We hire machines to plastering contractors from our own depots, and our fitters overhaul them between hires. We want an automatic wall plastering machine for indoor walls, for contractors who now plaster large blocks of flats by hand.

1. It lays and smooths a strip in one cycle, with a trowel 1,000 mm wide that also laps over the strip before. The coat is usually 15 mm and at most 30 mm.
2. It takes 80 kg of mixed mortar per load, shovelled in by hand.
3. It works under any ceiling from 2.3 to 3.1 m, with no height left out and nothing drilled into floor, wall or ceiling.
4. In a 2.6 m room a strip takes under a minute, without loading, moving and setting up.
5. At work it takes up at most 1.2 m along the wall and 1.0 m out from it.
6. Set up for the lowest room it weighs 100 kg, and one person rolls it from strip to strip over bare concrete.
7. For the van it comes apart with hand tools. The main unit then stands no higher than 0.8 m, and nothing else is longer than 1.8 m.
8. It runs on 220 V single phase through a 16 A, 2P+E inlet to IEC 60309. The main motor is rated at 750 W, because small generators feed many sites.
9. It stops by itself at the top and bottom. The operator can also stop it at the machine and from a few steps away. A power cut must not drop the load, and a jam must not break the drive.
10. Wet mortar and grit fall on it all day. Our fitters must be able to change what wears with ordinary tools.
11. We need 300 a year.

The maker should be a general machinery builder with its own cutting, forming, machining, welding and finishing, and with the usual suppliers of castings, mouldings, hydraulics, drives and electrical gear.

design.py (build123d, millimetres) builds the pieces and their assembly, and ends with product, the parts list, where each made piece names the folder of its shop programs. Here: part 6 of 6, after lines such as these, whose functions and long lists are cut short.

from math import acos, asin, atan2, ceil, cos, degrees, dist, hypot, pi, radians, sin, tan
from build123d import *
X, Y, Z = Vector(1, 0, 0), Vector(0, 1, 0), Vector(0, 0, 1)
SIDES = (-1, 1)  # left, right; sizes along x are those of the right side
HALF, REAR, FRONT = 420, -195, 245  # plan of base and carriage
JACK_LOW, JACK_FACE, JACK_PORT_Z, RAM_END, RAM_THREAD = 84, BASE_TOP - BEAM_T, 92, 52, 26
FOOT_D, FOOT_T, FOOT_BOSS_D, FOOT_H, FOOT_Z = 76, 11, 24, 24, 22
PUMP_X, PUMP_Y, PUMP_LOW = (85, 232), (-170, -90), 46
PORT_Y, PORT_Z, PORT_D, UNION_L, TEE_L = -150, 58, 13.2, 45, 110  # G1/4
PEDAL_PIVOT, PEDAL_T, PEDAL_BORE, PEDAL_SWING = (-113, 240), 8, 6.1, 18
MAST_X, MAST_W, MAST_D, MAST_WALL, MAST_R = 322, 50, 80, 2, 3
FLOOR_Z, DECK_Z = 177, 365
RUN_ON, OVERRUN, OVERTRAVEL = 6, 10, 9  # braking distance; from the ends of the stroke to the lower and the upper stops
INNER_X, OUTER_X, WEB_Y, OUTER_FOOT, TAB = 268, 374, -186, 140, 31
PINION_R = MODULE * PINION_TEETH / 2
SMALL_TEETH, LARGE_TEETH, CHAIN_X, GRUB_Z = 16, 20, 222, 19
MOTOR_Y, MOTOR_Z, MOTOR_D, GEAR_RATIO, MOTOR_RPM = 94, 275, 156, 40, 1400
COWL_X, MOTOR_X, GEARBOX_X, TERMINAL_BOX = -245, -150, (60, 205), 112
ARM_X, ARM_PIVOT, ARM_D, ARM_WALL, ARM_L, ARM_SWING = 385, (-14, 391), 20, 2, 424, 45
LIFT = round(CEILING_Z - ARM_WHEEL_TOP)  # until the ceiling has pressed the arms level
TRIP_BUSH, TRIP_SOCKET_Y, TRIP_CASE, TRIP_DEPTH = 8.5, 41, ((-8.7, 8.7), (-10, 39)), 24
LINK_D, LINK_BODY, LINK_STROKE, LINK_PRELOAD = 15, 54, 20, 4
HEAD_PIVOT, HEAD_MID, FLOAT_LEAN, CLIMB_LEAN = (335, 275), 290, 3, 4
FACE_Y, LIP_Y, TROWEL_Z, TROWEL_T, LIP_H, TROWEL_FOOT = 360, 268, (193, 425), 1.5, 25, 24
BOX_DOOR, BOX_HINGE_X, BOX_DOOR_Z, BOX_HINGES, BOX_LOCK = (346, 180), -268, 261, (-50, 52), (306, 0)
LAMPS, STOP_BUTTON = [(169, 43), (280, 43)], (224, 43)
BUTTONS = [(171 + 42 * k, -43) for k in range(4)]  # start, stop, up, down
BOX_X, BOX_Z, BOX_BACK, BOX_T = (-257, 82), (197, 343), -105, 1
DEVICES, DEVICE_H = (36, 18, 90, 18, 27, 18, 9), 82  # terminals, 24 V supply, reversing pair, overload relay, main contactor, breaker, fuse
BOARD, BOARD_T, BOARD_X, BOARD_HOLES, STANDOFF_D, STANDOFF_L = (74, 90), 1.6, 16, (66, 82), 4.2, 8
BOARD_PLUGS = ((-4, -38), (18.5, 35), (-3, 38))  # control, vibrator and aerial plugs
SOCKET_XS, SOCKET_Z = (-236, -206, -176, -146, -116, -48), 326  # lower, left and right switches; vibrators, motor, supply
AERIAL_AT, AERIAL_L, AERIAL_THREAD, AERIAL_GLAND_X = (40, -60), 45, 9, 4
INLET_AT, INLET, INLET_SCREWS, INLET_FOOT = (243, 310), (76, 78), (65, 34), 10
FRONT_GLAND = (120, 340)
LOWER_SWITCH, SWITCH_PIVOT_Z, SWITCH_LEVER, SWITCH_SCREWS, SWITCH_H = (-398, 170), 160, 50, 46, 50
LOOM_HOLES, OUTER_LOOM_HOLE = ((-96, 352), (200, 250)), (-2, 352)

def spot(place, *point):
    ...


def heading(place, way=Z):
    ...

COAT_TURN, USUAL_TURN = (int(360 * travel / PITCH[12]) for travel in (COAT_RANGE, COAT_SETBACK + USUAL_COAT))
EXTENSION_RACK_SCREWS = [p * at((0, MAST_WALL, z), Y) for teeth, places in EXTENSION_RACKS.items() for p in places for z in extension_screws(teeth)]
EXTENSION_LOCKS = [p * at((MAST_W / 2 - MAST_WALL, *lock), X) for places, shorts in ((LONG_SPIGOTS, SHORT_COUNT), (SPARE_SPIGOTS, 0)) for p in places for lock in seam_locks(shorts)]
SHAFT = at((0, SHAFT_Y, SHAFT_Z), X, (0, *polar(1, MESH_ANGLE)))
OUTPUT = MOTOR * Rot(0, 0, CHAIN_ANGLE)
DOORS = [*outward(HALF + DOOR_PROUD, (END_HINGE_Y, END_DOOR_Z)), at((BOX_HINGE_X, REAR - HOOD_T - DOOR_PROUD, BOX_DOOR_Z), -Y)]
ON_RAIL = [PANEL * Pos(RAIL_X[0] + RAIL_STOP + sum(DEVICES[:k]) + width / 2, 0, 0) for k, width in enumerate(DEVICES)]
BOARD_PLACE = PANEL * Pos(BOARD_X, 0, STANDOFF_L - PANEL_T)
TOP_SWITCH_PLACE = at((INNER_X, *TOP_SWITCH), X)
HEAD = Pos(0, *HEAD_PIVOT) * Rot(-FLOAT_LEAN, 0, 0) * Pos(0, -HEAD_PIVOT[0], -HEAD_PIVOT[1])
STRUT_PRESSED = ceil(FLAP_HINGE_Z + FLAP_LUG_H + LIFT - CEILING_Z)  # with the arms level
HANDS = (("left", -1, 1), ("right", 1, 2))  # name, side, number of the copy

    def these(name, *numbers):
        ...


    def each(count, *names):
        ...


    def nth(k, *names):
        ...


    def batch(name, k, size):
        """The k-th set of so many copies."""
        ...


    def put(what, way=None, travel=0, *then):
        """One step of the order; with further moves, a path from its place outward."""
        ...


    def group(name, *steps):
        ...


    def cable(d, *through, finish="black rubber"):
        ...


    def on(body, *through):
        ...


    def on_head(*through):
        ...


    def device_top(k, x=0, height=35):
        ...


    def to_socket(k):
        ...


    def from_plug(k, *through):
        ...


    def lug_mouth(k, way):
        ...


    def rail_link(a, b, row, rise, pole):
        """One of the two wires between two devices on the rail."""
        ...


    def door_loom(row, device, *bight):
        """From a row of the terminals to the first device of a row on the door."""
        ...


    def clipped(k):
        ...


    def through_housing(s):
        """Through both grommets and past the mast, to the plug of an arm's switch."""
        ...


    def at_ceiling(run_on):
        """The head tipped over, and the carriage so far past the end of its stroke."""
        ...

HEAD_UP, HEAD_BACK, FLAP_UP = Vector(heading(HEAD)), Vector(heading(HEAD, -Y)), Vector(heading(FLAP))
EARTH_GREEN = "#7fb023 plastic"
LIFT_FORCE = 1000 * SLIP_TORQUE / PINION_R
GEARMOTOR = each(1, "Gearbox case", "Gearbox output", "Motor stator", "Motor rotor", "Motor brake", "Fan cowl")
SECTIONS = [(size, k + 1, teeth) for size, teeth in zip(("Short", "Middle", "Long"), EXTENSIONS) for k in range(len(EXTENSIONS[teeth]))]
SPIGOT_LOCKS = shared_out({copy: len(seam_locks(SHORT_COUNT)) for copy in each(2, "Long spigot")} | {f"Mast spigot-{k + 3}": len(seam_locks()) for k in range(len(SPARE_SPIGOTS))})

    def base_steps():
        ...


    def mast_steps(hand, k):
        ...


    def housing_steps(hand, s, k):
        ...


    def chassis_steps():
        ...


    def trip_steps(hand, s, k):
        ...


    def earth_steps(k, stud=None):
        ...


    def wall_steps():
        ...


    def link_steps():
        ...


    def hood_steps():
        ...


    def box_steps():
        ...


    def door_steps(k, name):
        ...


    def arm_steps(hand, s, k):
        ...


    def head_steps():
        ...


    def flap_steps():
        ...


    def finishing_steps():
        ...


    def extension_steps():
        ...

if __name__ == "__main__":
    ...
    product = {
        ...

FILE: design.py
        # Lift: 5.1 N m x 40 x 1.25 x 0.85 would put 217 N m on the cross shaft. The slip hub passes 80, which on a pitch radius of 30 mm gives 2.7 kN at 88 mm/s.
        #   The teeth bear 5 kN; carriage, 80 kg of mortar and drag ask 1.8 kN, and the ceiling up to 0.7 more.
        # Jacks: 25 bar on a bore of 32 gives 2 kN each. A stroke of the pedal (350 N) moves both feet 4 mm, and the check valve holds them.
        # The machine is jacked up and let down empty, with a hand holding the masts plumb; braced under the ceiling, it is loaded.
        "drives": [
            {"joint": "lift", "by": ["Motor stator-1", "Motor rotor-1"], "rated": LIFT_FORCE, "peak": LIFT_FORCE, "speed": round(MOTOR_RPM / GEAR_RATIO * SMALL_TEETH / LARGE_TEETH * 2 * pi * PINION_R / 60), "brake": True},
            *[{"joint": f"{hand} jack", "by": nth(k, "Jack cylinder", "Jack ram"), "rated": 2000, "peak": 2000, "speed": 8} for hand, _, k in HANDS],
        ],
        "tools": [{"on": "Trowel-1", "at": spot(HEAD, 0, FACE_Y, TROWEL_Z[1]), "payload_kg": 80}],
        # 220 V, 16 A: inlet, supply cable (3 x 1.5), 30 mA breaker, main contactor.
        #   Motor, 5.2 A (22 A at start), and its brake, 0.2 A: reversing pair, overload relay, motor cable (both windings and earth); the brake lead leaves the terminal box.
        #   The reversing pair crosses the auxiliary winding's two leads. The rectifier in the terminal box breaks the brake coil's circuit as soon as the motor's current stops.
        #   Three vibrators, 0.5 A together: 2 A fuse, relay K3 of the board, vibrator cable and two links. Their neutral and earth cores leave it for the terminals
        #   Earth: studs on hood, control box, door, head and front wall; the motor's core earths the frame that it is bolted to.
        # 24 V, 0.63 A from the supply behind the breaker, of which 0.3 A is used: contactor coils, lamps and the board, which makes 5 V for its receiver.
        #   Relay K4 (the hand transmitter's stop key), the mushroom, the stop button and the overload relay lie in series with the main contactor's coil.
        #   Start pulls it in and its auxiliary contact holds it; each stop drops it, cuts the drives and sets the brake.
        #   The up and down buttons and the radio keys go to the board, whose K1 and K2 feed the reversing pair; it waits 1 s before it reverses.
        #   Down runs only while its key is held. Up goes on until any key is pressed or either arm's switch opens; held, it also lifts with the arms latched.
        #   The top switch lies in the up coil's lead, and the lower switch in the down coil's. After a switch opens, the carriage runs on 6 mm at most.
        #   Top: the pawls catch and the arms' switches open with the arms level, the top switch 3 mm later; links and struts give until the stops at 9 mm.
        #   Bottom: the pawls are free when the lower switch opens, 3 mm under the height as drawn; the rest bolts land at 10 mm.
        # The box is wired on the bench and plugged up before it slides in: each lead behind it has slack for a draw of 150 mm. The live side of each plug has the sleeves.
        "cables": [
            # supply
            cable(8, *on("carriage", device_top(5), to_socket(5))),
            cable(8, *from_plug(5, ((0, -5, 330), X), clipped(2), ((222, -145, 328), (0.7, -0.8, -0.6)), ((INLET_AT[0], REAR + 8, INLET_AT[1]), -Y), ((INLET_AT[0], REAR - 15, INLET_AT[1]), -Y))),
            # motor and brake
            cable(8, *on("carriage", device_top(3), to_socket(4))),
            cable(5, *on("carriage", device_top(2, 20), to_socket(4))),
            cable(8, *from_plug(4, ((-88, -34, 320), (1, 0, -0.3)), ((-38, -42, 275), -Z), ((-68, -48, 244), -X), ((-96, MOTOR_Y - TERMINAL_BOX, 248), Y))),
            cable(4, *on("carriage", ((-110, -6, MOTOR_Z), -X), ((-150, -6, MOTOR_Z), -X), ((-172, MOTOR_Y - MOTOR_D / 2, MOTOR_Z), Y))),
            # the left arm's switch; the top switch and on to the right arm's; the lower switch
            cable(4, *on("carriage", device_top(0, 2, 30), to_socket(1))),
            cable(4, *from_plug(1, ((-212, -12, 339), Z), ((-224, -50, 353), -Y), ((-245, -95, 352), -X)), *through_housing(-1)),
            cable(5, *on("carriage", device_top(0, 12, 42), ((-196, -146, SOCKET_Z), X), to_socket(2))),
            cable(5, *from_plug(2, ((-140, -12, 350), X), clipped(0), clipped(1), (spot(TOP_SWITCH_PLACE, 16, 0, -TRIP_DEPTH), X))),
            cable(4, *on("carriage", (spot(TOP_SWITCH_PLACE, 0, 0, -TRIP_DEPTH), -X), ((222, -71, 352), -Y), ((245, *LOOM_HOLES[0]), X)), *through_housing(1)),
            cable(5, *on("carriage", device_top(0, -8), to_socket(0))),
            cable(
                5,
                *from_plug(0, ((-238, -38, 300), -Z), ((-241, -18, 235), Y), ((-245, 2, 300), Z), ((-251, 35, 335), Y), ((-252, 130, 335), Y), ((-236, 195, 290), -Z)),
                *on("carriage", ((4 - INNER_X, *LOOM_HOLES[1]), -X), ((-INNER_X - 20, *LOOM_HOLES[1]), -X), ((-372, LOWER_SWITCH[1], 254), -X), ((*LOWER_SWITCH, FLOOR_Z + SWITCH_H), -Z)),
            ),
            # aerial
            cable(
                5,
                *on("carriage", (spot(BOARD_PLACE, *BOARD_PLUGS[2], BOARD_T), -Y), ((9, -150, 313), Z), ((AERIAL_GLAND_X, BOX_BACK - 14, SOCKET_Z), Y), ((AERIAL_GLAND_X, BOX_BACK + 26, SOCKET_Z), Y)),
                *on("carriage", ((25, -35, 305), (0.4, 1, -0.6)), ((40, 0, 255), -Z), ((40, -35, 215), -Y), ((*AERIAL_AT, FLOOR_Z + AERIAL_THREAD), -Z)),
            ),
            # vibrators, with a slack loop for the tilt
            cable(6, *on("carriage", (spot(BOARD_PLACE, BOARD_PLUGS[1][0] + 4, BOARD_PLUGS[1][1], BOARD_T), -Y), ((0, -166, 324), -X), ((-118, -166, SOCKET_Z), -X), to_socket(3))),
            cable(
                6,
                *from_plug(3, ((SOCKET_XS[3], -38, 300), -Z), ((SOCKET_XS[3], -17, 238), Y), ((SOCKET_XS[3], 6, 275), Z), ((SOCKET_XS[3], 6, 325), Z), clipped(3)),
                *on("carriage", ((SOCKET_XS[3], 135, 358), Y), ((-100, 187, 348), X), ((90, 187, FRONT_GLAND[1]), X)),
                *on("carriage", ((FRONT_GLAND[0], FRONT - 29, FRONT_GLAND[1]), Y), ((FRONT_GLAND[0], FRONT + 12, FRONT_GLAND[1]), Y)),
                *on_head(((135, 298, 300), -Z), ((110, 300, 272), -X), ((85, 300, 300), Z), ((55, 300, 326), -X), ((14, 300, 326), -X)),
            ),
            cable(6, *on_head(((8, 292, 332), Z), ((35, 272, 355), (1, -0.4, 0.1)), ((80, 263, 360), (1, 0, 0.2)), ((135, 264.5, 375), X), ((235, 264.5, 375), X), ((285, 264, 358), (0.8, 0.2, -0.6)), ((303, 282, 335), (0, 0.8, -0.5)), ((274, 300, 326), -X))),
            cable(6, *on_head(((-8, 292, 332), Z), ((-35, 272, 355), (-1, -0.4, 0.1)), ((-80, 263, 360), (-1, 0, 0.2)), ((-135, 264.5, 375), -X), ((-304, 264.5, 375), -X), ((-325, 268, 354), (0, 0.3, -1)), ((-312, 295, 328), (0.8, 0.6, -0.2)), ((-274, 300, 326), X))),
            # looms to both rows on the door, the board's leads and the earth leads; those to the door have a bight for its swing
            door_loom(-1, BUTTONS[0], ((-197, -193, 229), X), ((-175, -193, 251), Z), ((-175, -193, 271), Z), ((-152, -192, 294), X), ((-129, -190, 271), -Z), ((-129, -190, 240), -Z)),
            door_loom(1, LAMPS[0], ((-219, -195, 269), -Z), ((-219, -200, 240), -Z), ((-201, -201, 222), X), ((-183, -201, 240), Z), ((-183, -196, 283), Z), ((-160, -192, 306), X)),
            *[cable(4, *on("control door", (spot(DOORS[2], a[0] + 10, a[1], -32), X), (spot(DOORS[2], b[0] - 10, b[1], -32), X))) for row in (BUTTONS, (LAMPS[0], STOP_BUTTON, LAMPS[1])) for a, b in zip(row, row[1:])],
            cable(5, *on("carriage", (spot(ON_RAIL[2], 20, -DEVICE_H / 2, 40), -Z), ((-105, -150, 205), X), ((-15, -150, 206), X), (spot(BOARD_PLACE, *BOARD_PLUGS[0], BOARD_T), Y))),
            cable(3, *on("carriage", (spot(ON_RAIL[6], DEVICES[6] / 4, 32, 46), -Y), ((-10, -166, BOX_DOOR_Z + 28), X), (spot(BOARD_PLACE, BOARD_PLUGS[1][0] - 4, BOARD_PLUGS[1][1], BOARD_T), Y))),
            cable(2.5, *on("carriage", ((-241, -135, BOX_DOOR_Z - DEVICE_H / 2), -Z), ((-225, -132, 206), X), ((-207, -120, 205), Y), lug_mouth(0, -1)), finish=EARTH_GREEN),
            cable(2.5, *on("carriage", lug_mouth(1, 1), ((-75, 285, 235), Y)), *on("head", lug_mouth(2, -1)), finish=EARTH_GREEN),
            cable(2.5, *on("head", lug_mouth(2, 1)), *on_head(((-85, 325, 295), Z), ((-55, 305, 327), X), ((-14, 300, 326), X)), finish=EARTH_GREEN),
            cable(2.5, *on("carriage", ((INLET_AT[0] + 6.5, REAR - 15, INLET_AT[1]), Y), ((INLET_AT[0] + 6.5, REAR + 5, INLET_AT[1]), Y), ((256, -177, 295), -Z), lug_mouth(3, -1)), finish=EARTH_GREEN),
            cable(
                2.5,
                *on("carriage", (spot(ON_RAIL[0], -DEVICES[0] / 4, -32, 46), -Y), ((-237, -168, 229), -Y), ((-239, -182, 243), Z), ((-241, -182, 264), Z)),
                *on("control door", ((-241, -193, 275), -Y), ((-241, -204, 264), -Z), lug_mouth(4, -1)),
                finish=EARTH_GREEN,
            ),
            # links on the rail: breaker to main contactor and 24 V supply, main contactor to reversing pair, on to the overload relay, 24 V to the terminals
            *[rail_link(*link, pole) for link in ((5, 4, 1, 7), (5, 1, 1, 12), (4, 2, 1, 9), (2, 3, -1, 8), (1, 0, -1, 8), (1, 4, -1, 11)) for pole in SIDES],
            rail_link(4, 6, -1, 8, 1),  # main contactor to the vibrators' fuse
            # hydraulic hoses
            cable(12, *on("base", ((PUMP_X[0] - TEE_L, PORT_Y, PORT_Z), -X), ((-130, -142, 68), (-1, 0.15, 0.2)), ((-270, -112, 88), (-1, 0.3, 0.1)), ((-MAST_X, -54, JACK_PORT_Z), Y))),
            cable(12, *on("base", ((PUMP_X[1] + UNION_L, PORT_Y, PORT_Z), X), ((MAST_X - 5, -105, 80), (0.2, 1, 0.4)), ((MAST_X, -54, JACK_PORT_Z), Y))),
        ],
        "order": [
            *base_steps(),
            *[step for hand, _, k in HANDS for step in mast_steps(hand, k)],
            *[put(f"Mast screw-{3 * k - 2}", X * s, 100) for _, s, k in HANDS],
            *[step for hand in HANDS for step in housing_steps(*hand)],
            group("shaft", put("Cross shaft-1"), put("Sprocket key-1", heading(SHAFT, X), 20), put(each(1, "Slip hub", "Slip nut", "Large sprocket"), X, 135), put("Sprocket set screw-1", heading(SHAFT, Y), 40)),
            group("gearmotor", put(GEARMOTOR), put("Sprocket key-2", heading(OUTPUT, X), 90), *[put(name, X, 50) for name in each(1, "Small sprocket", "Sprocket washer", "Sprocket bolt")], put("Sprocket set screw-2", heading(OUTPUT, Y), 90)),
            group("pan", put("Floor pan-1"), put("Pedal well-1", Z, 30), put("Well side-1", Z, 130), put("Aerial-1", -Z, 30), put("Aerial nut-1", Z, 130)),
            *[group(f"rest {n}", put(f"Rest bolt-{n}"), put(f"Rest nut-{n}", Z, 40)) for n in range(1, 5)],
            group("chassis", *chassis_steps()),
            put("@chassis", Z, 480),
            *[step for hand in HANDS for step in trip_steps(*hand)],
            group("front wall", *wall_steps()),
            put("@front wall", Y, 160),
            put(each(8, "Wall screw"), Y, 130),
            put(these("Wall nut", 1, 2, 5, 6), -Y, 14),
            *[put(batch("Wall nut", 2 * k, 2), -Y, 70, X * 60 * s) for _, s, k in HANDS],
            put(batch("Stop nut", 2, 4), -Y, 20),
            *link_steps(),
            group("hood", *hood_steps()),
            put("@hood", Z, 440),
            put(these("Hood screw", 1, 2, 3), -Y, 120),
            put(these("Hood screw", 4, 5) + ["Head strap-1"], -X, 60),
            put(these("Hood screw", 6, 7), X, 60),
            put(these("Hood screw", 8, 9, 10), Z, 250),
            put(these("Strap bolt", 1, 2), -X, 60),
            *[put(f"Signal plug-{k + 3}", Y, 12, X * 20 * s, Z * -45, X * 60 * s) for _, s, k in HANDS],
            group("switchgear plate", put("Switchgear plate-1"), put(each(4, "Standoff"), Y, 20), put("Relay board-1", -Y, 20), put(each(4, "Board screw"), -Y, 40)),
            group("control box", *box_steps()),
            put("@control box", -Y, 240),
            put(these("Box screw", 3, 4), -Y, 120),
            *[step for k, name in enumerate(("End door-1", "End door-2", "Control door-1")) for step in door_steps(k + 1, name)],
            put(these("Box screw", 1, 2), -Y, 120),
            *[step for hand in HANDS for step in arm_steps(*hand)],
            group("channel", put("Backing channel-1"), put(each(12, "Vibrator stud"), -HEAD_BACK, 50), *earth_steps(3)),
            *[group(f"rib {k}", put(f"Head rib-{k}"), put(f"Pivot boss-{k}", X * s, 30)) for _, s, k in HANDS],
            group("wing", put("Wing-1"), put("Wing brace-1", HEAD_UP, 80)),
            group("head", *head_steps()),
            group("flap", *flap_steps()),
            group("top frame", put("Top bar-1"), put(each(2, "Top plug", "End plate"), -Z, 60), *[put(f"Top nut-{k}", X * -s, 60) for _, s, k in HANDS], put(each(2, "Mast cap"), Z, 20)),
            *finishing_steps(),
            *extension_steps(),
        ],
        "beside": [
            *[copy for size, k, _ in SECTIONS for copy in nth(k, f"{size} extension", f"{size} rack")],
            *SPIGOT_LOCKS,
            *each(len(EXTENSION_RACK_SCREWS), "Extension rack screw"),
            *each(len(EXTENSION_LOCKS), "Extension nut", "Extension screw"),
        ],
        "show": [
            {"move": {"pedal": PEDAL_SWING, "left jack": FOOT_Z, "right jack": FOOT_Z, "left coat screw": USUAL_TURN, "right coat screw": USUAL_TURN, "lift": -OVERRUN}, "seconds": 0.6},
            {"move": {"pedal": 0, "left arm": ARM_SWING, "right arm": ARM_SWING, "tilt": FLOAT_LEAN + CLIMB_LEAN, "left link rod": -LINK_PRELOAD, "left strut": 0}, "seconds": 0.7},
            {"move": {"lift": LIFT - 320}, "seconds": 2},
            {"move": {"lift": LIFT - STRUT_PRESSED, "left arm": 16, "right arm": 16}, "seconds": 0.5},
            {"move": at_ceiling(0), "seconds": 0.6},
            {"move": at_ceiling(RUN_ON), "seconds": 0.15},
            {"move": at_ceiling(0), "seconds": 0.15},
            {"move": {"lift": LIFT - STRUT_PRESSED, "left strut": 0}, "seconds": 0.5},
            {"move": {"lift": 0}, "seconds": 2},
        ],
        "carries": [{"on": ["Trowel-1", "Flap-1"], "newtons": 785}],
        "spec": {
            "grams": 100000,
            "volts": 220,
            "watts": 750,
            # The oil runs from the pump through these fittings and the hoses to the jacks. Only the fittings' bores are drawn
            "flows": [
                {"of": "oil", "bar": 25, "in": [x - 8 * s, PORT_Y, PORT_Z], "out": [x + (length - 2) * s, PORT_Y, PORT_Z], "bore": 4}
                for s, x, length in zip(SIDES, PUMP_X, (TEE_L, UNION_L))
            ],
        },
    }
